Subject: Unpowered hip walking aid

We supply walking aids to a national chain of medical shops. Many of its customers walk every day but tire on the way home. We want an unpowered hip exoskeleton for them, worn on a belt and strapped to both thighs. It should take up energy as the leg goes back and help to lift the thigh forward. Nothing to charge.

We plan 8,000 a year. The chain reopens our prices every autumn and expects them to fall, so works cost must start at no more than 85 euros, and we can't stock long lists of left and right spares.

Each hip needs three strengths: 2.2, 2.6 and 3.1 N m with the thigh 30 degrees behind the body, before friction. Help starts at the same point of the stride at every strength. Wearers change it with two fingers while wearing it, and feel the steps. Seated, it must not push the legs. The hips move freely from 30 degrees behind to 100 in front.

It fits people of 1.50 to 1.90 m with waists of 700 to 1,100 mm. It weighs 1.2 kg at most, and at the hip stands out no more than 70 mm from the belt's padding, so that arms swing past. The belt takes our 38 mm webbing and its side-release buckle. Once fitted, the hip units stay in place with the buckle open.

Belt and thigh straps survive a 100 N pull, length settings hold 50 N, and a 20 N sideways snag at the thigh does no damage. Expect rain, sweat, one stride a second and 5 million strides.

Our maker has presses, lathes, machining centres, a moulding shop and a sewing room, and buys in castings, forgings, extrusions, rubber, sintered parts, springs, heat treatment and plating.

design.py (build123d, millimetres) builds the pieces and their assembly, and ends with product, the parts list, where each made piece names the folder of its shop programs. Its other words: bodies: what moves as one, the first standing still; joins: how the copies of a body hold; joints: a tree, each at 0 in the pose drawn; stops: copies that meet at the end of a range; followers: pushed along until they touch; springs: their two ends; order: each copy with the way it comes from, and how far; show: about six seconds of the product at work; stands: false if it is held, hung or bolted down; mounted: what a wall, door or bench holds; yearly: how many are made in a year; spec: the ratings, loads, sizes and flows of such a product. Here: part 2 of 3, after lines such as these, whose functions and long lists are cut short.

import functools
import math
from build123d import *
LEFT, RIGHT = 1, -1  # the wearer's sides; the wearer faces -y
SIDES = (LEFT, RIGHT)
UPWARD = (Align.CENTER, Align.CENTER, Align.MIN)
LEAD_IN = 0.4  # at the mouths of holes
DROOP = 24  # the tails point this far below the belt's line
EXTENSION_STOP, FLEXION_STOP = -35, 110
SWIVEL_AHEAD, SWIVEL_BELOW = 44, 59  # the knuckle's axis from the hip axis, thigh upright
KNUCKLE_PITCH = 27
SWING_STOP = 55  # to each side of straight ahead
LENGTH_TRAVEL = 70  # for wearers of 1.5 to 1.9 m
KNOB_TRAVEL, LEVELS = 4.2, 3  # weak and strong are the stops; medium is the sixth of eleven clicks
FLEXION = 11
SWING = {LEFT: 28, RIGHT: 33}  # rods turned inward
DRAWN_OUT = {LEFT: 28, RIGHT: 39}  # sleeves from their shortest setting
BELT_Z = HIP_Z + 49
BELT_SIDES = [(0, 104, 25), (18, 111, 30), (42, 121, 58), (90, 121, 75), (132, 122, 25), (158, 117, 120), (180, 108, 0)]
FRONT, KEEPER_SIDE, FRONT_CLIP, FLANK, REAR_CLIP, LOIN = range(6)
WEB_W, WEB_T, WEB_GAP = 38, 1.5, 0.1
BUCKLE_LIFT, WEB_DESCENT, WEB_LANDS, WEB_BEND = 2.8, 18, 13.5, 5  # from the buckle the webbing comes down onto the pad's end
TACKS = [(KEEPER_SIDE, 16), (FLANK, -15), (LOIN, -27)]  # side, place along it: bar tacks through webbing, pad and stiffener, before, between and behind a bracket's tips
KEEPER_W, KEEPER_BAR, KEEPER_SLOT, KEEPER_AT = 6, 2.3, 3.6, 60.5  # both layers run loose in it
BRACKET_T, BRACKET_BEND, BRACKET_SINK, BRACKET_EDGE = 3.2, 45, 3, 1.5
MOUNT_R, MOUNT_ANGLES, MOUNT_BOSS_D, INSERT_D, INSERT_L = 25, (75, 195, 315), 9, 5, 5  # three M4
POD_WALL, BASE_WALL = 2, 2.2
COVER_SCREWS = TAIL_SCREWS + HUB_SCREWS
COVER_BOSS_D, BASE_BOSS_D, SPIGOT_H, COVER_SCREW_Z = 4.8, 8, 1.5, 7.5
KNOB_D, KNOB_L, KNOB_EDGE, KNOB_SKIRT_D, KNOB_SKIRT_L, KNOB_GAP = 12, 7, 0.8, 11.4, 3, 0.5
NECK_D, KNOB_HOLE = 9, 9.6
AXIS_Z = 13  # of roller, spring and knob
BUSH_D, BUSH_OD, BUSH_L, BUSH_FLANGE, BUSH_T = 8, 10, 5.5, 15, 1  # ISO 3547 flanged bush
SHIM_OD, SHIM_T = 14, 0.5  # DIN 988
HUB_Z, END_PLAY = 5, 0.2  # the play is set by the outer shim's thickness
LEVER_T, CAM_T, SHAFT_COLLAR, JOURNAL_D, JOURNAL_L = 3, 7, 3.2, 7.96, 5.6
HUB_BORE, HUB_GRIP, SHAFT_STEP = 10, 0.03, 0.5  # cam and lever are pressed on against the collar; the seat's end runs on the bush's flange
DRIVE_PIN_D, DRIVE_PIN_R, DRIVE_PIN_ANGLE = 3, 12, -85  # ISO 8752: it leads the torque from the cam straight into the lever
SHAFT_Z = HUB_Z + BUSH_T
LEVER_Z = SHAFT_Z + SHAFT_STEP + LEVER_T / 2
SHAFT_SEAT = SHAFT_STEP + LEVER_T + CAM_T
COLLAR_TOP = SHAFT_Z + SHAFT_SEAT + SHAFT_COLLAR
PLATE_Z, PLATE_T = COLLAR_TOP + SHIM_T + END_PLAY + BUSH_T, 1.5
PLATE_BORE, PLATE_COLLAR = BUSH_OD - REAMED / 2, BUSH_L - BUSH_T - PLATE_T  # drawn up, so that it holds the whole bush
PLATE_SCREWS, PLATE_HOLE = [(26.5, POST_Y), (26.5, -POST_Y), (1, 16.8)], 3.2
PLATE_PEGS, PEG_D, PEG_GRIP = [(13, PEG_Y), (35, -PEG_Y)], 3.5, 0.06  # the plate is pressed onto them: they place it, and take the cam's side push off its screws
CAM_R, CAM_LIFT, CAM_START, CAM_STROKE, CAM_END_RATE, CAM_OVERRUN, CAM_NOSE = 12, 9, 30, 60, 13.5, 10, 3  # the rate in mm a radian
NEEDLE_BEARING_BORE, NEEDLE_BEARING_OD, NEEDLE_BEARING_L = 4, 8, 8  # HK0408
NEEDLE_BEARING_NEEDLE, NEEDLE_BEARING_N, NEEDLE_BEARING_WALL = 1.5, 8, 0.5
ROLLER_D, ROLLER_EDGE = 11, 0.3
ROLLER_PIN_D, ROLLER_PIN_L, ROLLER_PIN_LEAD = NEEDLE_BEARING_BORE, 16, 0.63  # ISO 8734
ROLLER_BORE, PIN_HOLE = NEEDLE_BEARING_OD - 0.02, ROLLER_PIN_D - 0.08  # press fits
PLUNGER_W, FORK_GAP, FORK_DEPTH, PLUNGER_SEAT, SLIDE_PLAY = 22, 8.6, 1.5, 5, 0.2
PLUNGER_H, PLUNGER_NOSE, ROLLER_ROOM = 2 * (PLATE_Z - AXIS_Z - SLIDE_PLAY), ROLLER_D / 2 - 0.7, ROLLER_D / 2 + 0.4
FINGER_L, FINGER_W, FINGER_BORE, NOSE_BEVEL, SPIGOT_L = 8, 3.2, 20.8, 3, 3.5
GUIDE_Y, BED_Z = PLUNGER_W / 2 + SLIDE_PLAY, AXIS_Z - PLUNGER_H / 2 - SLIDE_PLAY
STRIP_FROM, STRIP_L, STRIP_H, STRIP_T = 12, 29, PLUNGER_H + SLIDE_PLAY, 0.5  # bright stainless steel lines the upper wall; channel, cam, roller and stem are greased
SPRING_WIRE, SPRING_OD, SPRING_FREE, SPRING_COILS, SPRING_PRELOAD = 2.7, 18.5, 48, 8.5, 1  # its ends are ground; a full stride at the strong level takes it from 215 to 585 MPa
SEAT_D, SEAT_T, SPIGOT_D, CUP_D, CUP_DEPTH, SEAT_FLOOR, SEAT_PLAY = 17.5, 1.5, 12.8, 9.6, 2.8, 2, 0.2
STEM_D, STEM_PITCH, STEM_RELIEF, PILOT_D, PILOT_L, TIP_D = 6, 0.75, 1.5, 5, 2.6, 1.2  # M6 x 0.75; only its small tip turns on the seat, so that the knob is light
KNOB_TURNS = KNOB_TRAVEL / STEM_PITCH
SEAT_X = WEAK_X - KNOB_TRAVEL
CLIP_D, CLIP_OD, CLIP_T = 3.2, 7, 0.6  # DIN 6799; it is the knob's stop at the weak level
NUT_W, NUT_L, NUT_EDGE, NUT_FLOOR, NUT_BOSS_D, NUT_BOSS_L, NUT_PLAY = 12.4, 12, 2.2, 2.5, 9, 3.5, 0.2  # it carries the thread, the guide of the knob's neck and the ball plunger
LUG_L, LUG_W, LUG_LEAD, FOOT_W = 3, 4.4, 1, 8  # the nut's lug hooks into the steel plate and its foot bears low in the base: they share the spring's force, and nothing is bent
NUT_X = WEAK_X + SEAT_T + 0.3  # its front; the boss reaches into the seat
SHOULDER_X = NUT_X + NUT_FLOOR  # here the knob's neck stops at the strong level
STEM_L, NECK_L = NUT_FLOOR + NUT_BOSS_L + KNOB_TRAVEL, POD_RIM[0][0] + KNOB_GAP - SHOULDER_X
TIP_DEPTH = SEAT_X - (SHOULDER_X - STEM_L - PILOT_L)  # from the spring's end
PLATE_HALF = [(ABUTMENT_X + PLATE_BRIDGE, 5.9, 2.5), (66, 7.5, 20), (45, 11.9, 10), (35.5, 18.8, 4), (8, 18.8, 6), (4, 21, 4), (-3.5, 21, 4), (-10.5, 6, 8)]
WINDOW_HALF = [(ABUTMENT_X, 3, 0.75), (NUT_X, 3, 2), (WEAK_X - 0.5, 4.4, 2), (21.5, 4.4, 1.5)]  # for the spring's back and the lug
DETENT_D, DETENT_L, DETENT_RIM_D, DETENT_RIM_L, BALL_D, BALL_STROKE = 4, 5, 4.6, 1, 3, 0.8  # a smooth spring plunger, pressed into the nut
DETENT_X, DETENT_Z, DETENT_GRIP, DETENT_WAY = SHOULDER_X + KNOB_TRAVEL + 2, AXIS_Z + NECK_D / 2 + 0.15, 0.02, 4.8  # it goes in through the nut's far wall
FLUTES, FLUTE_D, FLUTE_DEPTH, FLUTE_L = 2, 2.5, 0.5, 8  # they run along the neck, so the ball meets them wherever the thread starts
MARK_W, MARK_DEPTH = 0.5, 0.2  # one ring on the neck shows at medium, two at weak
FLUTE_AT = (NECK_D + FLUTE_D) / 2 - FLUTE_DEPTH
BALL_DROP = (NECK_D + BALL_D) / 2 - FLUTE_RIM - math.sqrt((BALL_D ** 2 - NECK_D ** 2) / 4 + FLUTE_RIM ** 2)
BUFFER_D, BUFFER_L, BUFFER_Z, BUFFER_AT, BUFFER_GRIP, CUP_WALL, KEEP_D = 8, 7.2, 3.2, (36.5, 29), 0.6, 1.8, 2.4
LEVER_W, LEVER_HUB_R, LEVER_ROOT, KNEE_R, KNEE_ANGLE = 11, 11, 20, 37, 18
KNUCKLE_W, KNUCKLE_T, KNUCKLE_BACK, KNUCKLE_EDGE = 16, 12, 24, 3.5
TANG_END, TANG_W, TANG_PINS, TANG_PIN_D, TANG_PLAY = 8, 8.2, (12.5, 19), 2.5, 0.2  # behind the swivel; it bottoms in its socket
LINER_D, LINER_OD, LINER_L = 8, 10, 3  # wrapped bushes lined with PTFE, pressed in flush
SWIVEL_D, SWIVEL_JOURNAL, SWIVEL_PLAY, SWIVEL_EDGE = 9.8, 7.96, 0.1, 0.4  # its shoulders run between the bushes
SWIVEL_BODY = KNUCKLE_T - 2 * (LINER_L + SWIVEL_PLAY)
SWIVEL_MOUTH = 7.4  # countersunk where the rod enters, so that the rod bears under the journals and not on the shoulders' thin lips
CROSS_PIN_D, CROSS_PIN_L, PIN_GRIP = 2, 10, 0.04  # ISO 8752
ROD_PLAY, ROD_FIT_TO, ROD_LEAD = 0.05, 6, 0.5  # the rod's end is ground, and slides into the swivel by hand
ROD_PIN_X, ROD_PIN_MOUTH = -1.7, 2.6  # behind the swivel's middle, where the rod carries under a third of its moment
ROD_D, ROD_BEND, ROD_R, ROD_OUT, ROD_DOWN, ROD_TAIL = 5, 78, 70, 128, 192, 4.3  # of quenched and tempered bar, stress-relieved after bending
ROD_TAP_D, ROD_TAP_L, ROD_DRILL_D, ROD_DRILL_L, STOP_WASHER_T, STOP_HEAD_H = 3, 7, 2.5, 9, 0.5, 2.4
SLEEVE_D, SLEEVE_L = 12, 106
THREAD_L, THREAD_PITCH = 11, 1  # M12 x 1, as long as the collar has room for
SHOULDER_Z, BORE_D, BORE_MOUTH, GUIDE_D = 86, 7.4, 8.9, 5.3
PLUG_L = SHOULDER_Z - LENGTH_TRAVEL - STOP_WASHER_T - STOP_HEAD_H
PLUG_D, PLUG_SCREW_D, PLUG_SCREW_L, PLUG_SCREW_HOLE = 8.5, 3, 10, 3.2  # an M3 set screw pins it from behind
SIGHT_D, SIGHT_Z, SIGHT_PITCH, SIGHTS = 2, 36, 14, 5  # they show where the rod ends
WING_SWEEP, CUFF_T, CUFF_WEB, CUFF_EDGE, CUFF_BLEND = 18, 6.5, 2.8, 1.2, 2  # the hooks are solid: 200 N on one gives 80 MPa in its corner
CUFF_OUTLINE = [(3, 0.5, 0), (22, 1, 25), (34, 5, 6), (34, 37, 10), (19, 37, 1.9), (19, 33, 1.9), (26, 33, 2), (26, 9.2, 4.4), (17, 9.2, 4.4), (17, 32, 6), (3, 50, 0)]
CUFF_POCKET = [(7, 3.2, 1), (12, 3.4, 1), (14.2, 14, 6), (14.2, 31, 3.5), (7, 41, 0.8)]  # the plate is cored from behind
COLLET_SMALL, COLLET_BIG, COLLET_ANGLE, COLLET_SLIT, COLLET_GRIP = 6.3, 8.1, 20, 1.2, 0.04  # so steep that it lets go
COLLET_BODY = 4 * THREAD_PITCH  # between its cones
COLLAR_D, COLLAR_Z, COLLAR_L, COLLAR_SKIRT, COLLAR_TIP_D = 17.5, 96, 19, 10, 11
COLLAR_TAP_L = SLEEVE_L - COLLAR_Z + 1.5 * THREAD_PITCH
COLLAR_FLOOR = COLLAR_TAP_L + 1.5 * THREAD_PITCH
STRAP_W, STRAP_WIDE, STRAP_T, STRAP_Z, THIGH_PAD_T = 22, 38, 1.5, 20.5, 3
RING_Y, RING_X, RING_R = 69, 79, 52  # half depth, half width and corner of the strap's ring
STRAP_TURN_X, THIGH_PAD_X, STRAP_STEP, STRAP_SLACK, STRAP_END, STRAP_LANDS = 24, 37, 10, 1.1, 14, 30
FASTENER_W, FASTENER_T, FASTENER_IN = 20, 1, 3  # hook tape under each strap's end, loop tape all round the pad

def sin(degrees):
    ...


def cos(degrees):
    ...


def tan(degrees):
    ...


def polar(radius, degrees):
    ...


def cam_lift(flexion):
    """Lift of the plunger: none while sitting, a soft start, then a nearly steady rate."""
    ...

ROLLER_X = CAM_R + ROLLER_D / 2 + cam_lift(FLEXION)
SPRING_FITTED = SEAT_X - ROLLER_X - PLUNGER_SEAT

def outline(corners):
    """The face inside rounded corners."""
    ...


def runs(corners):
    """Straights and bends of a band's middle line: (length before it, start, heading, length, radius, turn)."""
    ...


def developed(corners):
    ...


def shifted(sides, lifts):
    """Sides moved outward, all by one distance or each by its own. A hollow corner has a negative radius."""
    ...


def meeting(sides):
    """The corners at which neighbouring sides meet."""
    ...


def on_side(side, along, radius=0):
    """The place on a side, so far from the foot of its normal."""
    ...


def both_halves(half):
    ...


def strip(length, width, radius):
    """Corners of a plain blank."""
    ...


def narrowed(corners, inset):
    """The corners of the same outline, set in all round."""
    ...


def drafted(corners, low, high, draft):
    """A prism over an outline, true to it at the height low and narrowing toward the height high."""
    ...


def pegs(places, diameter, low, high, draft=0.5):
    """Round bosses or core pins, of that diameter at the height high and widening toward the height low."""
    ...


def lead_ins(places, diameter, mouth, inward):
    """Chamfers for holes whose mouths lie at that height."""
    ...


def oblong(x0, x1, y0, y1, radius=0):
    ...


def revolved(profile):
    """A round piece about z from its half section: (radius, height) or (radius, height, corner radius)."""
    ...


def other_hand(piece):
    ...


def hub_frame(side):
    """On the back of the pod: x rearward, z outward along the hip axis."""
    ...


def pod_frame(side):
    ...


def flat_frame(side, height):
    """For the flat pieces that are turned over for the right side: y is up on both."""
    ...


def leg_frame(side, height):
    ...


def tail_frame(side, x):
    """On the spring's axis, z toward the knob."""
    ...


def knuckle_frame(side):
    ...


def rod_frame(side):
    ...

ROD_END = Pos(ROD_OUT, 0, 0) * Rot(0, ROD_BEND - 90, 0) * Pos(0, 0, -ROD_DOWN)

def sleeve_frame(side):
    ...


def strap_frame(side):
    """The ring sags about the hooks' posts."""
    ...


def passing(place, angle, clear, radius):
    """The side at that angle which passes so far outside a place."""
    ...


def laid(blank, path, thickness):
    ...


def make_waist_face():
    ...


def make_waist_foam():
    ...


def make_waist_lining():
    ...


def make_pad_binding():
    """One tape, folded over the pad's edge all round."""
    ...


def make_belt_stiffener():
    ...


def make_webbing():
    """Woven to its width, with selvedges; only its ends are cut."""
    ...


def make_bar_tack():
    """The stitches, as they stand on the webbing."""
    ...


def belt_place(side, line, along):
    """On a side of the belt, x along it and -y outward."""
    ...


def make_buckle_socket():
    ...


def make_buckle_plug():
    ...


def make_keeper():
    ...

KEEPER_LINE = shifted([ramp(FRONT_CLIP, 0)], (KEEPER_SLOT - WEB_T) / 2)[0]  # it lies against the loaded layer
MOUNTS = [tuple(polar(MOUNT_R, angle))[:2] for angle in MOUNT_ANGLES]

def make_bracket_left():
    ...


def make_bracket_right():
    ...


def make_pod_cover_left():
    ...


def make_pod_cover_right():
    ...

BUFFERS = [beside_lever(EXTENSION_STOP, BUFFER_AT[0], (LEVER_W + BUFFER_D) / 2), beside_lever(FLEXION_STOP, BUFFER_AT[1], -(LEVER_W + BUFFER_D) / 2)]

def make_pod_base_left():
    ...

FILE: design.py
def make_pod_base_right():
    return other_hand(make_pod_base_left())


# Hip mechanism

DRIVE_PIN = tuple(polar(DRIVE_PIN_R, DRIVE_PIN_ANGLE))[:2]


def shaft_profile(stock=0):
    """z from the shoulder on the inner bush; stock is left on the faces that are ground."""
    tip, seat, top = JOURNAL_D / 2 + stock, (HUB_BORE + HUB_GRIP) / 2 + stock, SHAFT_SEAT + SHAFT_COLLAR
    return [(0, -JOURNAL_L), (JOURNAL_D / 2 - 0.5, -JOURNAL_L), (tip, 0.5 + stock - JOURNAL_L), (tip, 0), (HUB_BORE / 2 - 0.2, 0), (seat, SHAFT_STEP), (seat, SHAFT_SEAT),
            (SHIM_OD / 2 - 0.2, SHAFT_SEAT), (SHIM_OD / 2, SHAFT_SEAT + 0.2), (SHIM_OD / 2, top - 0.2), (SHIM_OD / 2 - 0.2, top), (tip, top),
            (tip, top + JOURNAL_L - 0.5 - stock), (JOURNAL_D / 2 - 0.5, top + JOURNAL_L), (0, top + JOURNAL_L)]


def make_pivot_shaft():
    return revolved(shaft_profile())


def cam_point(flexion):
    """Where the roller touches the cam."""
    radius, angle = CAM_R + ROLLER_D / 2 + cam_lift(flexion), flexion - DROOP
    rate = (cam_lift(flexion + 0.01) - cam_lift(flexion - 0.01)) / math.radians(0.02)
    return polar(radius, angle) - (polar(radius, angle) - polar(rate, angle + 90)).normalized() * ROLLER_D / 2


def cam_face():
    """A dwell of the base radius, the rise in arcs of ten degrees, a round nose and a straight heel."""
    end = CAM_START - CAM_STROKE - CAM_OVERRUN
    rise = [polar(CAM_R, CAM_START - DROOP)] + [cam_point(flexion) for flexion in range(CAM_START - 5, end - 1, -5)]
    along = (cam_point(end - 0.1) - rise[-1]).normalized()
    nose = rise[-1] + Vector(along.Y, -along.X) * CAM_NOSE
    heel = math.degrees(math.atan2(nose.Y, nose.X) - math.acos((CAM_R - CAM_NOSE) / nose.length))
    with BuildSketch() as sketch:
        with BuildLine():
            for k in range(0, len(rise) - 1, 2):
                ThreePointArc(*rise[k:k + 3])
            RadiusArc(rise[-1], nose + polar(CAM_NOSE, heel), CAM_NOSE)
            Line(nose + polar(CAM_NOSE, heel), polar(CAM_R, heel))
            ThreePointArc(polar(CAM_R, heel), polar(CAM_R, 120), rise[0])
        make_face()
    return sketch.face()


def make_cam():
    with BuildPart() as cam:
        extrude(cam_face(), amount=CAM_T / 2, both=True)
        Cylinder(HUB_BORE / 2, CAM_T, mode=Mode.SUBTRACT)
        with Locations(DRIVE_PIN):
            Cylinder(DRIVE_PIN_D / 2, CAM_T, mode=Mode.SUBTRACT)
    return cam.part


def along_knuckle(behind):
    return Vector(-SWIVEL_AHEAD, -SWIVEL_BELOW) + polar(behind, KNUCKLE_PITCH)


def lever_outline():
    """A round hub, and a strip that turns forward twice and narrows to the knuckle's tang."""
    down, shoulder = -90 - KNEE_ANGLE, KNUCKLE_BACK - 1
    spine = [polar(LEVER_ROOT, down), polar(KNEE_R, down), along_knuckle(KNUCKLE_BACK + 2.5), along_knuckle(shoulder), along_knuckle(TANG_END)]
    widths = [LEVER_W] * 3 + [TANG_W + 2 * (shoulder - TANG_END) * tan(1), TANG_W]
    ways = [(b - a).normalized() for a, b in zip(spine, spine[1:])]
    edges = {}
    for hand in SIDES:
        edges[hand] = [polar(LEVER_HUB_R / cos(45), down + hand * 135), polar(LEVER_HUB_R / cos(22), down + hand * 68)]
        for point, width, into, out in zip(spine, widths, ways[:1] + ways, ways + ways[-1:]):
            mitre = (into + out) / (1 + into.dot(out))
            edges[hand].append(point + Vector(-mitre.Y, mitre.X) * hand * width / 2)
    radii = {LEFT: (LEVER_HUB_R, LEVER_HUB_R, 10, 10, 8, 6, 1.5), RIGHT: (LEVER_HUB_R, LEVER_HUB_R, 10, 10, 4, 6, 1.5)}
    rear, front = ([(point.X, point.Y, radius) for point, radius in zip(edges[hand], radii[hand])] for hand in SIDES)
    return rear + front[::-1]


def make_lever():
    with BuildPart() as lever:
        extrude(outline(lever_outline()), amount=LEVER_T / 2, both=True)
        Cylinder(HUB_BORE / 2, LEVER_T, mode=Mode.SUBTRACT)
        with Locations(DRIVE_PIN):
            Cylinder(DRIVE_PIN_D / 2, LEVER_T, mode=Mode.SUBTRACT)
        with Locations(*[along_knuckle(behind) for behind in TANG_PINS]):
            Cylinder(TANG_PIN_D / 2, LEVER_T, mode=Mode.SUBTRACT)
    return lever.part


PLATE_OUTLINE, PLATE_WINDOW = (half + [(x, -y, radius) for x, y, radius in reversed(half)] for half in (PLATE_HALF, WINDOW_HALF))
PLATE_HOLES = sorted({(x, hand * y, diameter) for places, diameter in ((PLATE_SCREWS, PLATE_HOLE), (PLATE_PEGS, PEG_D)) for x, y in places for hand in SIDES})


def make_retaining_plate():
    """It ties the nut to the pivot's outer bush, and has the holes for both hands."""
    with BuildPart() as plate:
        extrude(outline(PLATE_OUTLINE), amount=PLATE_T)
        extrude(outline(PLATE_WINDOW), amount=PLATE_T, mode=Mode.SUBTRACT)
        Cylinder((PLATE_BORE + PLATE_T) / 2, PLATE_T + PLATE_COLLAR, align=UPWARD)
        Cylinder(BUSH_OD / 2, PLATE_T + PLATE_COLLAR, align=UPWARD, mode=Mode.SUBTRACT)
        for x, y, diameter in PLATE_HOLES:
            with Locations((x, y)):
                Cylinder(diameter / 2, PLATE_T, align=UPWARD, mode=Mode.SUBTRACT)
    return plate.part


STRIP_OUTLINE = strip(STRIP_L, STRIP_H, 0.5)


def make_guide_strip():
    with BuildPart() as guide:
        extrude(outline(STRIP_OUTLINE), amount=STRIP_T)
    return guide.part


def roller_pocket():
    """It reaches on into the spring's spigot."""
    side_view = both_halves([(ROLLER_ROOM + 0.1, -1, 0), (ROLLER_ROOM, ROLLER_ROOM, ROLLER_ROOM - 0.1)])
    with BuildPart() as pocket:
        extrude(outline(side_view).moved(Plane.YZ.location), amount=FORK_GAP, both=True)
        add(drafted(oblong(0.1 - FORK_GAP / 2, FORK_GAP / 2 - 0.1, -PLUNGER_W, PLUNGER_W), ROLLER_D / 2 + 1, 0, -0.5), mode=Mode.INTERSECT)
    return pocket.part


def plunger_blank():
    """z along the spring from the roller's pin, which lies along x."""
    section, nose, side = oblong(-PLUNGER_H / 2, PLUNGER_H / 2, -PLUNGER_W / 2, PLUNGER_W / 2), -PLUNGER_NOSE, PLUNGER_W / 2
    plan = [(side - 0.5, nose, 0), (PLUNGER_W, nose + 3 * side, 0), (-PLUNGER_W, PLUNGER_W, 0), (-PLUNGER_W, nose + side + NOSE_BEVEL, 0), (NOSE_BEVEL - side, nose, 2)]
    with BuildPart() as plunger:
        add(drafted(section, PLUNGER_SEAT, nose - 1, 0.5))
        extrude(outline(plan).moved(Plane.YZ.location), amount=PLUNGER_H, both=True, mode=Mode.INTERSECT)  # bevelled where the lever passes
        add(drafted(oblong(-FORK_GAP / 2, FORK_GAP / 2, -PLUNGER_W, PLUNGER_W), FORK_DEPTH, nose - 2, -0.5), mode=Mode.SUBTRACT)
        for up in SIDES:  # four fingers beside the spring lengthen the guide
            add([drafted(oblong(up * FORK_GAP / 2, up * PLUNGER_H / 2, hand * side, hand * (side - FINGER_W)), PLUNGER_SEAT, PLUNGER_SEAT + FINGER_L, 0.5) for hand in SIDES])
        add(pegs([(0, 0)], FINGER_BORE, PLUNGER_SEAT + FINGER_L, PLUNGER_SEAT), mode=Mode.SUBTRACT)
        add(pegs([(0, 0)], SPIGOT_D, PLUNGER_SEAT, PLUNGER_SEAT + SPIGOT_L, 3))
        add(roller_pocket(), mode=Mode.SUBTRACT)
    return plunger.part


def make_plunger():
    with BuildPart() as plunger:
        add(plunger_blank())
        Cylinder(PIN_HOLE / 2, 2 * PLUNGER_H, rotation=(0, 90, 0), mode=Mode.SUBTRACT)
    return plunger.part


def make_roller():
    with BuildPart() as roller:
        Cylinder(ROLLER_D / 2, NEEDLE_BEARING_L, align=UPWARD)
        chamfer(roller.edges().filter_by(GeomType.CIRCLE), ROLLER_EDGE)
        Cylinder(ROLLER_BORE / 2, NEEDLE_BEARING_L, align=UPWARD, mode=Mode.SUBTRACT)
        add(lead_ins([(0, 0)], ROLLER_BORE, NEEDLE_BEARING_L, -1), mode=Mode.SUBTRACT)
    return roller.part


def make_spring():
    with BuildPart() as spring:
        Cylinder(SPRING_OD / 2, SPRING_FITTED, align=UPWARD)
        Cylinder(SPRING_OD / 2 - SPRING_WIRE, SPRING_FITTED, align=UPWARD, mode=Mode.SUBTRACT)
    return spring.part


def make_spring_seat():
    """A cup that stands still in the spring while the stem's tip turns in it; z from the spring's end."""
    pilot, cup, spigot, nose = (PILOT_D + SEAT_PLAY) / 2, CUP_D / 2, SPIGOT_D / 2, -TIP_DEPTH - SEAT_FLOOR
    return revolved([(0, nose), (spigot - 2.1, nose), (spigot - 0.3, nose + 1.8), (spigot, nose + 1.8), (spigot, 0, 0.3), (SEAT_D / 2, 0), (SEAT_D / 2, SEAT_T), (cup, SEAT_T),
                     (cup, -CUP_DEPTH, 0.3), (pilot + LEAD_IN, -CUP_DEPTH), (pilot, -CUP_DEPTH - LEAD_IN), (pilot, -TIP_DEPTH), (0, -TIP_DEPTH)])


NUT_TOP, LUG_TOP, FOOT_END = PLATE_Z - NUT_PLAY - AXIS_Z, PLATE_Z + PLATE_T + LUG_LEAD - AXIS_Z, BASE_WALL + 0.3 - AXIS_Z
NUT_BODY = oblong(-NUT_W / 2, NUT_W / 2, -NUT_W / 2, NUT_TOP, NUT_EDGE)
NUT_FRONT = both_halves([(FOOT_W / 2, FOOT_END, 0.8), (FOOT_W / 2, -NUT_W / 2, 0), *NUT_BODY[1:3], (LUG_W / 2, NUT_TOP, 0.2), (LUG_W / 2, LUG_TOP, 0.5)])


def nut_blank():
    """z from its front toward the spring, y toward the plate. The knob's neck stops on the floor of the bore, its clip on the boss."""
    with BuildPart() as nut:
        extrude(outline(NUT_BODY), amount=-NUT_L)
        extrude(outline(NUT_FRONT), amount=-LUG_L)
        with Locations(Pos(0, LUG_TOP, -LUG_L) * Rot(45, 0, 0)):  # the plate draws the lug upright as it goes on
            Box(NUT_W, LUG_LEAD / cos(45), LUG_LEAD / cos(45), mode=Mode.SUBTRACT)
        Cylinder(NUT_BOSS_D / 2, NUT_BOSS_L, align=UPWARD)
        with Locations((0, 0, -NUT_L)):
            Cylinder((NECK_D + NUT_PLAY) / 2, NUT_L - NUT_FLOOR, align=UPWARD, mode=Mode.SUBTRACT)
    return nut.part


def make_adjuster_nut():
    with BuildPart() as nut:
        add(nut_blank())
        Cylinder(STEM_D / 2, 2 * NUT_L, mode=Mode.SUBTRACT)
        with Locations(Pos(0, DETENT_Z + DETENT_RIM_L - AXIS_Z, NUT_X - DETENT_X) * Rot(90, 0, 0)):
            Cylinder(DETENT_WAY / 2, 2 * NUT_W, align=UPWARD, mode=Mode.SUBTRACT)
            Cylinder((DETENT_D - DETENT_GRIP) / 2, NUT_W, mode=Mode.SUBTRACT)
    return nut.part


MARKS = [NECK_L - 1 - k * KNOB_TRAVEL / (LEVELS - 1) for k in range(LEVELS - 1)]


def make_knob():
    """z from the neck's shoulder."""
    pilot, stem, groove, tip = PILOT_D / 2, STEM_D / 2, -STEM_L - CLIP_T - 0.05, -STEM_L - PILOT_L
    head, top = NECK_L + KNOB_SKIRT_L, NECK_L + KNOB_SKIRT_L + KNOB_L
    with BuildPart() as knob:
        add(revolved([(0, tip), (TIP_D / 2, tip), (pilot, tip + 0.4), (pilot, groove), (CLIP_D / 2, groove), (CLIP_D / 2, -STEM_L), (pilot, -STEM_L), (stem, stem - pilot - STEM_L),
                      (stem, -STEM_RELIEF), (pilot, -STEM_RELIEF), (pilot, 0), (NECK_D / 2, 0), (NECK_D / 2, NECK_L), (KNOB_SKIRT_D / 2, NECK_L), (KNOB_SKIRT_D / 2, head - 0.3),
                      (KNOB_D / 2, head), (KNOB_D / 2, top - KNOB_EDGE), (KNOB_D / 2 - KNOB_EDGE, top), (0, top)]))
        add([ring(NECK_D - 2 * MARK_DEPTH, KNOB_D, z - MARK_W / 2, z + MARK_W / 2) for z in MARKS], mode=Mode.SUBTRACT)
        with PolarLocations(FLUTE_AT, FLUTES):
            Cylinder(FLUTE_D / 2, FLUTE_L, align=UPWARD, mode=Mode.SUBTRACT)
    return knob.part


def make_stop_pad():
    with BuildPart() as pad:
        Cylinder(BUFFER_D / 2, BUFFER_L, align=UPWARD)
    return pad.part


# Knuckle and rod

def knuckle_slit():
    """The fan in which the rod swings; its ends are the stops."""
    edge = polar(ROD_D / 2, SWING_STOP + 90)
    start, end = edge + polar(3, SWING_STOP), edge + polar(40, SWING_STOP)
    with BuildPart() as slit:
        extrude(outline([(start.X, start.Y, 0), (end.X, end.Y, 0), (end.X, -end.Y, 0), (start.X, -start.Y, 0)]), amount=KNUCKLE_T, both=True)
        low, high = ROD_D / 2 + 0.1, ROD_D / 2 + 0.1 + 40 * tan(1.5)
        extrude(outline([(-1, -low, 0), (39, -high, 0), (39, high, 0), (-1, low, 0)]).moved(Plane.XZ.location), amount=50, both=True, mode=Mode.INTERSECT)
    return slit.part


def knuckle_slot():
    """The socket for the lever's tang; its cheeks take the rod's twist."""
    half_t, half_w = (LEVER_T + TANG_PLAY) / 2, TANG_W / 2 + TANG_PLAY
    return drafted(oblong(-half_t, half_t, -half_w, half_w, 0.5), -TANG_END, -KNUCKLE_BACK - KNUCKLE_W, -1).moved(Plane.YZ.location)


def knuckle_core():
    """The cored swivel bore, before it is reamed."""
    return [cone for hand in SIDES for cone in pegs([(0, 0)], LINER_OD - 1, hand * (KNUCKLE_T / 2 + 1), 0, 3)]


@functools.cache
def knuckle_casting():
    nose = KNUCKLE_W / 2
    plan = [(nose, -nose, nose), (nose, nose, nose), (-KNUCKLE_BACK, nose, 4.5), (-KNUCKLE_BACK, -nose, 4.5)]
    with BuildPart() as knuckle:
        add(drafted(plan, 0, KNUCKLE_T / 2, 2))
        fillet(knuckle.faces().sort_by(Axis.Z)[-1].edges(), KNUCKLE_EDGE)
        mirror(about=Plane.XY)
        add(knuckle_core(), mode=Mode.SUBTRACT)
        add([knuckle_slit(), knuckle_slot()], mode=Mode.SUBTRACT)
    return knuckle.part


def make_knuckle():
    with BuildPart() as knuckle:
        add(knuckle_casting())
        Cylinder(LINER_OD / 2, 2 * KNUCKLE_T, mode=Mode.SUBTRACT)
        with Locations(*[(-behind, 0) for behind in TANG_PINS]):
            Cylinder(TANG_PIN_D / 2, 2 * KNUCKLE_W, rotation=(90, 0, 0), mode=Mode.SUBTRACT)
        for hand in SIDES:
            add([cone.rotate(Axis.X, 90) for cone in lead_ins([(-behind, 0) for behind in TANG_PINS], TANG_PIN_D, hand * KNUCKLE_W / 2, -hand)], mode=Mode.SUBTRACT)
    return knuckle.part


def rod_pin_hole(top):
    """Countersunk at the top, where the pin enters."""
    bore, mouth = CROSS_PIN_D / 2, ROD_PIN_MOUTH / 2
    return revolved([(0, -top - 1), (bore, -top - 1), (bore, top + bore - mouth), (mouth + 1, top + 1), (0, top + 1)]).moved(Pos(ROD_PIN_X, 0))


def make_swivel():
    with BuildPart() as swivel:
        Cylinder(SWIVEL_JOURNAL / 2, KNUCKLE_T)
        chamfer(swivel.edges().filter_by(GeomType.CIRCLE), SWIVEL_EDGE)
        Cylinder(SWIVEL_D / 2, SWIVEL_BODY)
        Cylinder(ROD_D / 2, 2 * SWIVEL_D, rotation=(0, 90, 0), mode=Mode.SUBTRACT)
        with Locations(Plane.ZY.offset(-SWIVEL_D / 2)):
            Cone(SWIVEL_MOUTH / 2, 0, SWIVEL_MOUTH / 2, align=UPWARD, mode=Mode.SUBTRACT)
        add(rod_pin_hole(KNUCKLE_T / 2), mode=Mode.SUBTRACT)
    return swivel.part


def make_rod():
    with BuildPart() as rod:
        with BuildLine(Plane.XZ):
            FilletPolyline((-ROD_TAIL, 0), (ROD_OUT, 0), (ROD_END.position.X, ROD_END.position.Z), radius=ROD_R)
        with BuildSketch(Plane.YZ.offset(-ROD_TAIL)):
            Circle(ROD_D / 2)
        sweep()
        chamfer(rod.edges().filter_by(GeomType.CIRCLE).sort_by(Axis.X)[0], ROD_LEAD)
        add(ring(ROD_D - ROD_PLAY, 2 * ROD_D, -ROD_TAIL, ROD_FIT_TO).rotate(Axis.Y, 90), mode=Mode.SUBTRACT)
        add(rod_pin_hole(ROD_D / 2), mode=Mode.SUBTRACT)
        with Locations(ROD_END):
            Cylinder(ROD_TAP_D / 2, ROD_TAP_L, align=UPWARD, mode=Mode.SUBTRACT)
            Cylinder(ROD_DRILL_D / 2, ROD_DRILL_L, align=UPWARD, mode=Mode.SUBTRACT)
    return rod.part


# Sleeve and cuff

WING_ROOT = SLEEVE_D / 2 + 0.5


def wing_plane(depth):
    """So far behind the front of the cuff plate, whose wings sweep back round the thigh."""
    return Plane((WING_ROOT, depth - CUFF_EDGE, 0), z_dir=polar(1, 90 + WING_SWEEP))


def wing_layer(corners, front, back, draft):
    """What lies inside an outline between two depths."""
    with BuildPart() as layer:
        add(drafted(narrowed(corners, -6 * tan(draft)), 6, -18, draft).moved(Plane.XZ.location))
        split(bisect_by=wing_plane(front))
        split(bisect_by=wing_plane(back), keep=Keep.BOTTOM)
    return layer.part


def cuff_wing():
    """Half of the plate with its hook; its root lies in the sleeve's wall."""
    with BuildPart() as wing:
        add(wing_layer(CUFF_OUTLINE, 0, CUFF_T, 0.7))
        fillet([edge for face in wing.faces().filter_by(wing_plane(0)) for edge in face.edges().sort_by(Axis.X)[1:]], CUFF_EDGE)
        add(wing_layer(CUFF_POCKET, CUFF_WEB, CUFF_T + 1, -0.7), mode=Mode.SUBTRACT)
    return wing.part


COLLET_CONE = (COLLET_BIG - COLLET_SMALL) / 2 / tan(COLLET_ANGLE)
SEAT_END = GUIDE_D / 2 + 0.2  # the collet's seats run on past its ends, to this radius
SEAT_DEPTH = (COLLET_BIG / 2 - SEAT_END) / tan(COLLET_ANGLE)


def sleeve_cores():
    """The long bore from below, and from above the rod's guide with the collet's cone."""
    return (revolved([(0, 0), (BORE_MOUTH / 2, 0), (BORE_D / 2, SHOULDER_Z), (0, SHOULDER_Z)]),
            revolved([(0, SHOULDER_Z), (GUIDE_D / 2, SHOULDER_Z), (SEAT_END, SLEEVE_L - SEAT_DEPTH), (COLLET_BIG / 2, SLEEVE_L), (0, SLEEVE_L)]))


@functools.cache
def make_sleeve():
    wing = cuff_wing()
    with BuildPart() as sleeve:
        Cylinder(SLEEVE_D / 2, SLEEVE_L, align=UPWARD)
        chamfer(sleeve.edges().sort_by(Axis.Z)[-1], 0.5)
        add([wing, wing.mirror(Plane.YZ)])
        fillet(sleeve.edges(Select.NEW), CUFF_BLEND)
        add(list(sleeve_cores()), mode=Mode.SUBTRACT)
        with Locations(*[Pos(0, 0, SIGHT_Z + k * SIGHT_PITCH) * Rot(90, 0, 0) for k in range(SIGHTS)]):
            Cylinder(SIGHT_D / 2, SLEEVE_D, align=UPWARD, mode=Mode.SUBTRACT)
        with Locations(Pos(0, 0, PLUG_L / 2) * Rot(-90, 0, 0)):
            Cylinder(PLUG_SCREW_HOLE / 2, SLEEVE_D, align=UPWARD, mode=Mode.SUBTRACT)
    return sleeve.part


def make_collet():
    """A slit ring with a cone at each end; z from the top of the lower one."""
    bore, small, big, top = (ROD_D - COLLET_GRIP) / 2, COLLET_SMALL / 2, COLLET_BIG / 2, COLLET_BODY + COLLET_CONE
    with BuildPart() as collet:
        add(revolved([(bore, -COLLET_CONE), (small, -COLLET_CONE), (big, 0), (big, COLLET_BODY), (small, top), (bore, top)]))
        with Locations((0, big, 0)):
            Box(COLLET_SLIT, COLLET_BIG, 3 * top, mode=Mode.SUBTRACT)
    return collet.part


def collar_blank():
    """A bell, cored for its thread, with a cone that drives the collet home."""
    mouth, outer, tip, core = SLEEVE_L - COLLAR_Z + COLLET_BODY, COLLAR_D / 2, COLLAR_TIP_D / 2, (SLEEVE_D - THREAD_PITCH) / 2
    return revolved([(SLEEVE_D / 2 + 0.3, 0), (outer, 0), (outer - 0.3, COLLAR_SKIRT + 2.5, 7), (tip + 0.1, COLLAR_L - 3, 1), (tip, COLLAR_L, 1.5), (SEAT_END, COLLAR_L),
                     (SEAT_END, mouth + SEAT_DEPTH), (COLLET_BIG / 2, mouth), (core - 0.1, COLLAR_FLOOR), (core, 0.8)])


def make_collar():
    with BuildPart() as collar:
        add(collar_blank())
        Cylinder((SLEEVE_D - THREAD_PITCH) / 2, COLLAR_FLOOR, align=UPWARD, mode=Mode.SUBTRACT)
        Cylinder(SLEEVE_D / 2, COLLAR_TAP_L, align=UPWARD, mode=Mode.SUBTRACT)  # M12 x 1
    return collar.part


def make_end_plug():
    """It shuts the sleeve's foot, and stops the rod at the shortest setting."""
    with BuildPart() as plug:
        Cylinder(PLUG_D / 2, PLUG_L, align=UPWARD)
        with Locations((0, 0, PLUG_L / 2)):
            Cylinder(PLUG_SCREW_D / 2, 2 * PLUG_D, rotation=(90, 0, 0), mode=Mode.SUBTRACT)
    return plug.part


def on_ring(corners):
    return [(x, y + RING_Y - CUFF_EDGE, radius) for x, y, radius in corners]


def ring_path(half):
    return on_ring(both_halves(half))

def ring_sides(lifts):
    """The strap's ring; its first side lies behind the hook's post."""
    face = RING_Y * cos(WING_SWEEP) + WING_ROOT * sin(WING_SWEEP)
    return shifted([(WING_SWEEP, face - CUFF_T * cos(WING_SWEEP) - STRAP_T / 2 - STRAP_SLACK, RING_R), (90, RING_X, RING_R), (180, RING_Y, 0)], lifts)


def along_wing(x):
    """How far along the ring's first side the wing's face is at x."""
    return x * cos(WING_SWEEP) + ((x - WING_ROOT) * tan(WING_SWEEP) - RING_Y) * sin(WING_SWEEP)


def stepped(path, first, end_radius):
    """A blank that is narrow at both ends and widens, on the path's straight of that number, to lie behind the leg."""
    done, _, _, length, _, _ = [run for run in runs(path) if not run[5]][first]
    total, step = developed(path), done + (length - STRAP_STEP) / 2
    half = [(0, STRAP_W / 2, end_radius), (step, STRAP_W / 2, 7), (step + STRAP_STEP, STRAP_WIDE / 2, 7)]
    top = half + [(total - x, y, radius) for x, y, radius in reversed(half)]
    return [(x, -y, radius) for x, y, radius in top] + top[::-1]


RING_CORNER = Vector(meeting(ring_sides(-RING_R)[:2])[0][:2])  # the middle of the ring's front corner
STRAP_START = RING_CORNER.Y + 0.3  # on the flank: up to here the strap is sewn along the pad
LOOP_LIFT = (STRAP_T + FASTENER_T) / 2 + THIGH_PAD_T


def closure(lift):
    """The sides along which a strap's end comes down onto the pad, and lies on it."""
    return [passing(RING_CORNER, STRAP_LANDS, RING_R + lift, RING_R + lift), ring_sides(lift)[1]]


def thigh_lining():
    """Grey, inside the pad, between the two straps."""
    sides = ring_sides(0)[1:]
    path = ring_path([on_side(sides[0], STRAP_START)] + meeting(sides))
    return stepped(path, 0, 0), path, STRAP_T


def thigh_pad():
    sides = ring_sides((STRAP_T + THIGH_PAD_T) / 2)
    path = ring_path([on_side(sides[0], along_wing(THIGH_PAD_X))] + meeting(sides))
    return stepped(path, 1, 6), path, THIGH_PAD_T


def make_thigh_lining():
    return laid(*thigh_lining())


def make_thigh_pad():
    return laid(*thigh_pad())


def make_thigh_strap():
    """A length of tape: it is sewn inside the pad's end, turns round a hook and closes on the pad's outside."""
    inner, (angle, distance, _) = ring_sides(0)[:2], ring_sides(CUFF_T * cos(WING_SWEEP) + STRAP_T + 2 * STRAP_SLACK)[0]
    outer = [(angle, distance, CUFF_T), *closure(LOOP_LIFT + 1.5 * FASTENER_T + STRAP_T / 2)]
    turn = [on_side(side, along_wing(STRAP_TURN_X), 1.5 * STRAP_T) for side in (outer[0], inner[0])]
    path = on_ring([on_side(outer[-1], STRAP_END)] + meeting(outer)[::-1] + turn + meeting(inner) + [on_side(inner[1], STRAP_START)])
    half, length = STRAP_W / 2, developed(path)
    return laid([(0, -half, 8), (length, -half, 0), (length, half, 0), (0, half, 8)], path, STRAP_T)


def fastener(path):
    return laid(strip(developed(path), FASTENER_W, 2), path, FASTENER_T)


def make_hook_tape():
    sides = closure(LOOP_LIFT + FASTENER_T)
    start = RING_CORNER.dot(polar(1, STRAP_LANDS)) - FASTENER_IN
    return fastener(on_ring([on_side(sides[0], start)] + meeting(sides) + [on_side(sides[1], STRAP_END - FASTENER_IN)]))


def make_loop_tape():
    """It also carries the straps' pull round the pad."""
    sides = ring_sides(LOOP_LIFT)
    return fastener(ring_path([on_side(sides[0], along_wing(THIGH_PAD_X) + FASTENER_IN)] + meeting(sides)))


# Standard parts

def make_bush():
    with BuildPart() as bush:
        Cylinder(BUSH_FLANGE / 2, BUSH_T, align=UPWARD)
        add(revolved([(0, 0), (BUSH_OD / 2, 0), (BUSH_OD / 2, BUSH_T - BUSH_L + 0.8), (BUSH_OD / 2 - 0.4, BUSH_T - BUSH_L), (0, BUSH_T - BUSH_L)]))
        Cylinder(BUSH_D / 2, 3 * BUSH_L, mode=Mode.SUBTRACT)
    return bush.part


def ring(bore, outside, low, high):
    return revolved([(bore / 2, low), (outside / 2, low), (outside / 2, high), (bore / 2, high)])


def make_liner():
    """A wrapped bush, with its joint."""
    with BuildPart() as bush:
        add(revolved([(LINER_D / 2, 0), (LINER_OD / 2 - 0.15, 0), (LINER_OD / 2, 0.4), (LINER_OD / 2, LINER_L - 0.4), (LINER_OD / 2 - 0.15, LINER_L), (LINER_D / 2, LINER_L)]))
        with Locations((0, -LINER_OD / 2)):
            Box(0.18, LINER_OD, 3 * LINER_L, mode=Mode.SUBTRACT)
    return bush.part


def make_clip():
    """DIN 6799; it goes on from +x."""
    with BuildPart() as clip:
        with BuildSketch():
            Circle(CLIP_OD / 2)
            Circle(CLIP_D / 2, mode=Mode.SUBTRACT)
            with Locations((-CLIP_OD / 2, 0)):
                Rectangle(CLIP_OD, 0.85 * CLIP_D, mode=Mode.SUBTRACT)
        extrude(amount=CLIP_T)
    return clip.part


def make_detent_body():
    """z from its mouth, whose lip keeps the ball in."""
    bore, lip = BALL_D / 2 + 0.03, math.sqrt(BALL_STROKE * (BALL_D - BALL_STROKE))
    return revolved([(lip, 0), (DETENT_RIM_D / 2, 0), (DETENT_RIM_D / 2, DETENT_RIM_L), (DETENT_D / 2, DETENT_RIM_L), (DETENT_D / 2, DETENT_L - 0.4), (DETENT_D / 2 - 0.2, DETENT_L),
                     (0, DETENT_L), (0, DETENT_L - 0.5), (bore, DETENT_L - 0.5), (bore, 0.35)])


def make_detent_ball():
    with BuildPart() as ball:
        Sphere(BALL_D / 2)
    return ball.part


def make_needle_bearing_cup():
    with BuildPart() as cup:
        Cylinder(NEEDLE_BEARING_OD / 2, NEEDLE_BEARING_L)
        fillet(cup.edges().filter_by(GeomType.CIRCLE), 0.8 * NEEDLE_BEARING_WALL)  # drawn and rolled over
        Cylinder(NEEDLE_BEARING_OD / 2 - NEEDLE_BEARING_WALL, NEEDLE_BEARING_L - 2 * NEEDLE_BEARING_WALL, mode=Mode.SUBTRACT)
        Cylinder(NEEDLE_BEARING_BORE / 2 + 0.2 * NEEDLE_BEARING_NEEDLE, NEEDLE_BEARING_L, mode=Mode.SUBTRACT)  # the lips keep the cage in
    return Pos(0, 0, NEEDLE_BEARING_L / 2) * cup.part


def make_needle_bearing_needles():
    middle, room = (NEEDLE_BEARING_BORE + NEEDLE_BEARING_NEEDLE) / 2, NEEDLE_BEARING_L - 2 * NEEDLE_BEARING_WALL
    with BuildPart() as needles:
        Cylinder(middle + 0.25 * NEEDLE_BEARING_NEEDLE, room - 0.2)  # the cage
        Cylinder(middle - 0.2 * NEEDLE_BEARING_NEEDLE, room, mode=Mode.SUBTRACT)
        with PolarLocations(middle, NEEDLE_BEARING_N):
            Cylinder(NEEDLE_BEARING_NEEDLE / 2 - 0.01, room - 0.4 * NEEDLE_BEARING_NEEDLE - 0.6)
    return Pos(0, 0, NEEDLE_BEARING_L / 2) * needles.part


def make_roller_pin():
    with BuildPart() as pin:
        with Locations((0, 0, ROLLER_PIN_LEAD)):
            Cylinder(ROLLER_PIN_D / 2, ROLLER_PIN_L - ROLLER_PIN_LEAD, align=UPWARD)
        fillet(pin.edges().sort_by(Axis.Z)[-1], 0.08 * ROLLER_PIN_D)  # the end that is struck
        Cone(ROLLER_PIN_D / 2 - ROLLER_PIN_LEAD * tan(15), ROLLER_PIN_D / 2, ROLLER_PIN_LEAD, align=UPWARD)
    return pin.part


def spring_pin(diameter, length):
    """ISO 8752."""
    with BuildPart() as pin:
        Cylinder(diameter / 2, length)
        chamfer(pin.edges().filter_by(GeomType.CIRCLE), 0.2)
        Cylinder(0.3 * diameter, length, mode=Mode.SUBTRACT)
        with Locations((0, -diameter / 2)):
            Box(0.12 * diameter, diameter, length, mode=Mode.SUBTRACT)
    return pin.part


def pan_screw(diameter, length, head, height, point=0.4):
    """Cross-recessed; a thread-forming one has a long point."""
    with BuildPart() as screw:
        add(revolved([(0, -length), (max(diameter / 2 - point, 0.2), -length), (diameter / 2, point - length), (diameter / 2, 0), (head / 2, 0), (head / 2, height, 0.5 * height), (0, height)]))
        with Locations((0, 0, height)):
            for turn in (0, 90):
                Box(0.5 * head, 0.12 * head, height, rotation=(0, 0, turn), mode=Mode.SUBTRACT)
    return screw.part


def make_mount_screw():
    """ISO 10642 M4 x 8."""
    with BuildPart() as screw:
        add(revolved([(0, -8), (1.6, -8), (2, -7.6), (2, -2.48), (4.48, 0), (0, 0)]))
        with BuildSketch():
            RegularPolygon(1.25, 6, major_radius=False)
        extrude(amount=-1.8, mode=Mode.SUBTRACT)
    return screw.part


def make_plug_screw():
    """ISO 4026 M3 x 10."""
    rim = PLUG_SCREW_D / 2
    with BuildPart() as screw:
        add(revolved([(0, -PLUG_SCREW_L), (rim - 0.36, -PLUG_SCREW_L), (rim, 0.36 - PLUG_SCREW_L), (rim, 0), (0, 0)]))
        with BuildSketch():
            RegularPolygon(0.75, 6, major_radius=False)
        extrude(amount=-3.9, mode=Mode.SUBTRACT)
    return screw.part


if __name__ == "__main__":
    belt, over = Pos(0, 0, BELT_Z), Rot(180, 0, 0)
    buckle = belt * Pos(0, -BELT_SIDES[FRONT][1] - BUCKLE_LIFT, 0) * Rot(90, 0, 0)
    binding, stiffener, keeper, tack = make_pad_binding(), make_belt_stiffener(), make_keeper(), make_bar_tack()
    bush, shim, insert = make_bush(), ring(BUSH_D + 0.06, SHIM_OD, 0, SHIM_T), ring(4, INSERT_D, -INSERT_L, 0)
    shaft, cam, lever, plate, pad = make_pivot_shaft(), make_cam(), make_lever(), make_retaining_plate(), make_stop_pad()
    plunger, roller, cup, needles, roller_pin = make_plunger(), make_roller(), make_needle_bearing_cup(), make_needle_bearing_needles(), make_roller_pin()
    spring, seat, knob, nut, clip, guide = make_spring(), make_spring_seat(), make_knob(), make_adjuster_nut(), make_clip(), make_guide_strip()
    detent, ball, liner, drive_pin = make_detent_body(), make_detent_ball(), make_liner(), spring_pin(DRIVE_PIN_D + PIN_GRIP, LEVER_T + CAM_T)
    knuckle, swivel, rod, tang_pin, cross_pin = make_knuckle(), make_swivel(), make_rod(), spring_pin(TANG_PIN_D + PIN_GRIP, KNUCKLE_W), spring_pin(CROSS_PIN_D + PIN_GRIP, CROSS_PIN_L)
    sleeve, collet, collar, plug = make_sleeve(), make_collet(), make_collar(), make_end_plug()
    strap, thigh, lining, hook_tape, loop_tape = make_thigh_strap(), make_thigh_pad(), make_thigh_lining(), make_hook_tape(), make_loop_tape()
    mount_screw, plate_screw, cover_screw = make_mount_screw(), pan_screw(2.9, 9.5, 5.5, 2.4, 2.3), pan_screw(2.2, 9.5, 4.2, 1.8, 1.8)
    stop_screw, stop_washer, plug_screw = pan_screw(ROD_TAP_D, 6, 5.6, STOP_HEAD_H), ring(3.2, 7, 0, STOP_WASHER_T), make_plug_screw()
    follower = {side: pod_frame(side) * Pos(ROLLER_X, 0, AXIS_Z - NEEDLE_BEARING_L / 2) for side in SIDES}
    assembly = Compound(children=[
        belt * make_waist_foam(),  # Waist foam-1
        belt * make_waist_face(),  # Waist face-1
        belt * make_waist_lining(),  # Waist lining-1
        belt * binding,  # Pad binding-1
        *[belt * Rot(0, 90 - 90 * side, 0) * stiffener for side in SIDES],  # Belt stiffener
        belt * make_webbing(),  # Webbing-1
        *[belt_place(side, shifted(BELT_SIDES, WEB_T)[k], along) * tack for side in SIDES for k, along in TACKS],  # Bar tack
        buckle * make_buckle_socket(),  # Buckle socket-1
        buckle * make_buckle_plug(),  # Buckle plug-1
        *[belt_place(side, KEEPER_LINE, KEEPER_AT) * keeper for side in SIDES],  # Keeper
        hub_frame(LEFT) * make_bracket_left(),  # Bracket left-1
        hub_frame(RIGHT) * make_bracket_right(),  # Bracket right-1
        pod_frame(LEFT) * make_pod_base_left(),  # Pod base left-1
        pod_frame(RIGHT) * make_pod_base_right(),  # Pod base right-1
        pod_frame(LEFT) * make_pod_cover_left(),  # Pod cover left-1
        pod_frame(RIGHT) * make_pod_cover_right(),  # Pod cover right-1
        *[pod_frame(side) * Pos(x, side * y, 0) * over * insert for side in SIDES for x, y in MOUNTS],  # Insert
        *[pod_frame(side) * Pos(x, side * y, -BRACKET_T) * over * mount_screw for side in SIDES for x, y in MOUNTS],  # Mount screw
        *[pod_frame(side) * Pos(x, side * y, COVER_SCREW_Z) * over * cover_screw for side in SIDES for x, y in COVER_SCREWS],  # Cover screw
        *[pod_frame(side) * Pos(x, side * y, BUFFER_Z) * pad for side in SIDES for x, y in BUFFERS],  # Stop pad
        *[pod_frame(side) * place * bush for side in SIDES for place in (Pos(0, 0, HUB_Z), Pos(0, 0, PLATE_Z) * over)],  # Pivot bush
        *[pod_frame(side) * Pos(0, 0, COLLAR_TOP + END_PLAY) * shim for side in SIDES],  # Thrust shim
        *[pod_frame(side) * Pos(0, 0, SHAFT_Z) * shaft for side in SIDES],  # Pivot shaft
        *[leg_frame(side, AXIS_Z) * cam for side in SIDES],  # Cam
        *[leg_frame(side, LEVER_Z) * lever for side in SIDES],  # Lever
        *[leg_frame(side, LEVER_Z + CAM_T / 2) * Pos(*DRIVE_PIN) * Rot(0, 0, 90 + DRIVE_PIN_ANGLE) * drive_pin for side in SIDES],  # Drive pin
        *[pod_frame(side) * Pos(0, 0, PLATE_Z) * plate for side in SIDES],  # Retaining plate
        *[pod_frame(side) * Pos(x, side * y, PLATE_Z + PLATE_T) * plate_screw for side in SIDES for x, y in PLATE_SCREWS],  # Plate screw
        *[tail_frame(side, ROLLER_X) * Rot(0, 0, 90 - 90 * side) * plunger for side in SIDES],  # Plunger
        *[flat_frame(side, BED_Z + STRIP_H / 2) * Pos(STRIP_FROM, GUIDE_Y, 0) * Rot(-90, 0, 0) * guide for side in SIDES],  # Guide strip
        *[follower[side] * roller for side in SIDES],  # Roller
        *[follower[side] * cup for side in SIDES],  # Needle bearing cup
        *[follower[side] * needles for side in SIDES],  # Needle bearing needles
        *[follower[side] * Pos(0, 0, (NEEDLE_BEARING_L - ROLLER_PIN_L) / 2) * roller_pin for side in SIDES],  # Roller pin
        *[tail_frame(side, ROLLER_X + PLUNGER_SEAT) * spring for side in SIDES],  # Spring
        *[tail_frame(side, SEAT_X) * seat for side in SIDES],  # Spring seat
        *[tail_frame(side, SHOULDER_X - STEM_L - CLIP_T) * clip for side in SIDES],  # Knob clip
        *[tail_frame(side, SHOULDER_X) * knob for side in SIDES],  # Knob
        *[pod_frame(side) * Pos(DETENT_X, 0, DETENT_Z) * detent for side in SIDES],  # Detent body
        *[pod_frame(side) * Pos(DETENT_X, 0, AXIS_Z + (NECK_D + BALL_D) / 2 - BALL_DROP) * ball for side in SIDES],  # Detent ball
        *[tail_frame(side, NUT_X) * over * Rot(0, 0, 90) * nut for side in SIDES],  # Adjuster nut
        *[knuckle_frame(side) * knuckle for side in SIDES],  # Knuckle
        *[knuckle_frame(side) * Pos(-behind, 0, 0) * Rot(90, 0, 0) * tang_pin for side in SIDES for behind in TANG_PINS],  # Tang pin
        *[knuckle_frame(side) * Pos(0, 0, z) * liner for side in SIDES for z in (-KNUCKLE_T / 2, KNUCKLE_T / 2 - LINER_L)],  # Swivel bush
        *[rod_frame(side) * swivel for side in SIDES],  # Swivel
        *[rod_frame(side) * Pos(ROD_PIN_X, 0, 0) * cross_pin for side in SIDES],  # Rod pin
        *[rod_frame(side) * rod for side in SIDES],  # Rod
        *[rod_frame(side) * ROD_END * over * stop_washer for side in SIDES],  # Stop washer
        *[rod_frame(side) * ROD_END * over * Pos(0, 0, STOP_WASHER_T) * stop_screw for side in SIDES],  # Stop screw
        *[sleeve_frame(side) * sleeve for side in SIDES],  # Sleeve
        *[sleeve_frame(side) * Pos(0, 0, SLEEVE_L) * collet for side in SIDES],  # Collet
        *[sleeve_frame(side) * Pos(0, 0, COLLAR_Z) * collar for side in SIDES],  # Collar
        *[sleeve_frame(side) * plug for side in SIDES],  # End plug
        *[sleeve_frame(side) * Pos(0, PLUG_SCREW_L - PLUG_D / 2, PLUG_L / 2) * Rot(-90, 0, 0) * plug_screw for side in SIDES],  # Plug screw
        *[strap_frame(side) * Rot(0, turn, 0) * strap for side in SIDES for turn in (0, 180)],  # Thigh strap
        *[strap_frame(side) * Rot(0, turn, 0) * hook_tape for side in SIDES for turn in (0, 180)],  # Hook tape
        *[strap_frame(side) * thigh for side in SIDES],  # Thigh pad
        *[strap_frame(side) * lining for side in SIDES],  # Thigh lining
        *[strap_frame(side) * loop_tape for side in SIDES],  # Loop tape
    ])


# Product

PLASTIC, CLOTH, GREY_CLOTH, ROSE, BLACK_STEEL = "black plastic", "#1b1b1d fabric", "#77777c fabric", "#c9a196 paint", "black paint"


def made(name, material, finish, **more):
    return name, {"folder": name.lower().replace(" ", "_"), "material": material, "finish": finish, **more}


def bought(name, sold_as, material=None, finish=None, grams=None, **more):
    return name, {"bought": sold_as, **({"material": material, "finish": finish, "grams": grams} if material else {}), **more}


def thread(male, diameter, pitch, start, end):
    return [{"male": male, "d": diameter, "pitch": pitch, "from": list(start), "to": list(end)}]


def point(frame, x=0, y=0, z=0):
    return list((frame * Pos(x, y, z)).position)


def way(frame, x=0, y=0, z=0):
    return list((frame * Pos(x, y, z)).position - frame.position)


HAND = {LEFT: "left", RIGHT: "right"}


def one(name, side):
    """The copy of a piece on that side."""
    return f"{name} {HAND[side]}-1" if name in ("Bracket", "Pod base", "Pod cover") else f"{name}-{1 if side == LEFT else 2}"


def several(name, side, count):
    return [f"{name}-{k + 1 + (0 if side == LEFT else count)}" for k in range(count)]


def bodies(side):
    members = {"lever": ["Pivot shaft", "Cam", "Lever", "Drive pin", "Knuckle"], "rod": ["Swivel", "Rod pin", "Rod", "Stop washer", "Stop screw"],
               "cuff": ["Sleeve", "Collet", "End plug", "Plug screw", "Thigh pad", "Thigh lining", "Loop tape"], "collar": ["Collar"], "plunger": ["Plunger", "Roller pin", "Needle bearing needles"],
               "roller": ["Roller", "Needle bearing cup"], "knob": ["Knob", "Knob clip"], "seat": ["Spring seat"], "ball": ["Detent ball"]}
    found = {f"{HAND[side]} {body}": [one(name, side) for name in names] for body, names in members.items()}
    found[f"{HAND[side]} lever"] += several("Tang pin", side, 2) + several("Swivel bush", side, 2)
    found[f"{HAND[side]} cuff"] += several("Thigh strap", side, 2) + several("Hook tape", side, 2)
    return found


HIP_RANGE = [EXTENSION_STOP - FLEXION, FLEXION_STOP - FLEXION]
KNOB_RANGE = [-round(360 * KNOB_TURNS), 0]  # weak, strong
KNOB_MEDIUM = -180 * round(KNOB_TURNS)  # the click nearest the middle


def swing_range(side):
    return [-SWING_STOP - SWING[side], SWING_STOP - SWING[side]]


def length_range(side):
    return [-DRAWN_OUT[side], LENGTH_TRAVEL - DRAWN_OUT[side]]


def joints(side):
    hand, pod, knuckle, sleeve = HAND[side], pod_frame(side), knuckle_frame(side), sleeve_frame(side)

    def joint(name, kind, on, moves, at, axis, **more):
        return {"name": f"{hand} {name}", "type": kind, "on": on if on == "belt" else f"{hand} {on}", "moves": f"{hand} {moves}", "at": at, "axis": axis, **more}

    lift = cam_lift(FLEXION)
    # The wearer's thigh moves and holds hip and knuckle; let go, the spring lifts the rod and the knuckle swings freely
    return [joint("hip", "hinge", "belt", "lever", point(pod, z=LEVER_Z), way(pod, z=-side), range=HIP_RANGE, holds_by="load"),
            joint("knuckle", "hinge", "lever", "rod", point(knuckle), way(knuckle, z=-side), range=swing_range(side), holds_by="load"),
            joint("length", "turn-slide", "rod", "cuff", point(sleeve, z=SLEEVE_L), way(sleeve, z=-1), range={"slide": length_range(side), "turn": [-180, 180]},
                  holds_by=[one("Collet", side), one("Rod", side)], after={f"{hand} collar": 360}),
            joint("collar", "screw", "cuff", "collar", point(sleeve, z=COLLAR_Z), way(sleeve, z=1), pitch=THREAD_PITCH, range=[0, 360 * (SLEEVE_L - COLLAR_Z + 1) / THREAD_PITCH], comes_out=True),
            joint("plunger", "slide", "belt", "plunger", point(pod, ROLLER_X, 0, AXIS_Z), way(pod, 1), range=[-lift, cam_lift(EXTENSION_STOP) - lift]),
            joint("roller", "hinge", "plunger", "roller", point(pod, ROLLER_X, 0, AXIS_Z), way(pod, z=1)),
            joint("strength", "screw", "belt", "knob", point(pod, NUT_X, 0, AXIS_Z), way(pod, -1), pitch=STEM_PITCH, range=KNOB_RANGE),
            joint("seat", "hinge", "knob", "seat", point(pod, SEAT_X - TIP_DEPTH, 0, AXIS_Z), way(pod, -1)),
            joint("click", "slide", "belt", "ball", point(pod, DETENT_X, 0, DETENT_Z), way(pod, z=1), range=[0, BALL_DROP])]


def stops(side):
    hand, (back, forth) = HAND[side], several("Stop pad", side, 2)
    ends = [("hip", HIP_RANGE[0], one("Lever", side), back), ("hip", HIP_RANGE[1], one("Lever", side), forth),
            *[("knuckle", at, one("Rod", side), one("Knuckle", side)) for at in swing_range(side)],
            ("length.slide", length_range(side)[0], one("Stop screw", side), one("End plug", side)), ("length.slide", length_range(side)[1], one("Stop washer", side), one("Sleeve", side)),
            ("strength", KNOB_RANGE[0], one("Knob clip", side), one("Adjuster nut", side)), ("strength", KNOB_RANGE[1], one("Knob", side), one("Adjuster nut", side))]
    return [{"joint": f"{hand} {joint}", "at": at, "between": [first, second]} for joint, at, first, second in ends]


def joins(side):
    base, (inner, outer), straps = one("Pod base", side), several("Pivot bush", side, 2), several("Thigh strap", side, 2)
    pressed = [("Pivot shaft", "Cam"), ("Pivot shaft", "Lever"), ("Drive pin", "Cam"), ("Drive pin", "Lever"), ("Roller pin", "Plunger"), ("Needle bearing cup", "Roller"),
               ("Pod base", "Retaining plate"), ("Detent body", "Adjuster nut"), ("Rod pin", "Swivel"), ("Rod pin", "Rod")]
    return [*[[copy, base, "press"] for copy in several("Insert", side, 3)],  # knurled, and set in hot
            *[[copy, base, "press"] for copy in [inner] + several("Stop pad", side, 2)], [outer, one("Retaining plate", side), "press"],
            *[[one(first, side), one(second, side), "press"] for first, second in pressed],
            *[[pin, one(name, side), "press"] for pin in several("Tang pin", side, 2) for name in ("Knuckle", "Lever")],
            *[[bush, one("Knuckle", side), "press"] for bush in several("Swivel bush", side, 2)], [one("Knob clip", side), one("Knob", side), "snap"],
            [one("Belt stiffener", side), "Waist face-1", "sew"],
            *[[tack, "Webbing-1", "sew"] for tack in several("Bar tack", side, len(TACKS))],
            *[[copy, one("Thigh pad", side), "sew"] for copy in [one("Thigh lining", side), one("Loop tape", side), *straps]],
            *[[tape, strap, "sew"] for tape, strap in zip(several("Hook tape", side, 2), straps)],
            *[[strap, one("Sleeve", side), "tie"] for strap in straps]]  # folded round a hook; its hook tape closes on the loop tape


def put(copies, direction=None, travel=30):
    return {"put": copies if isinstance(copies, list) else [copies], **({"from": direction, "travel": travel} if direction else {})}


def laid_on(copies, how="wound"):
    return {"put": copies, "in_place": how}


def soft_steps(side):
    return [laid_on(several("Bar tack", side, len(TACKS)), "threaded"), laid_on(several("Thigh strap", side, 2), "threaded"),
            *[laid_on([one(name, side)]) for name in ("Thigh pad", "Thigh lining", "Loop tape")], laid_on(several("Hook tape", side, 2))]
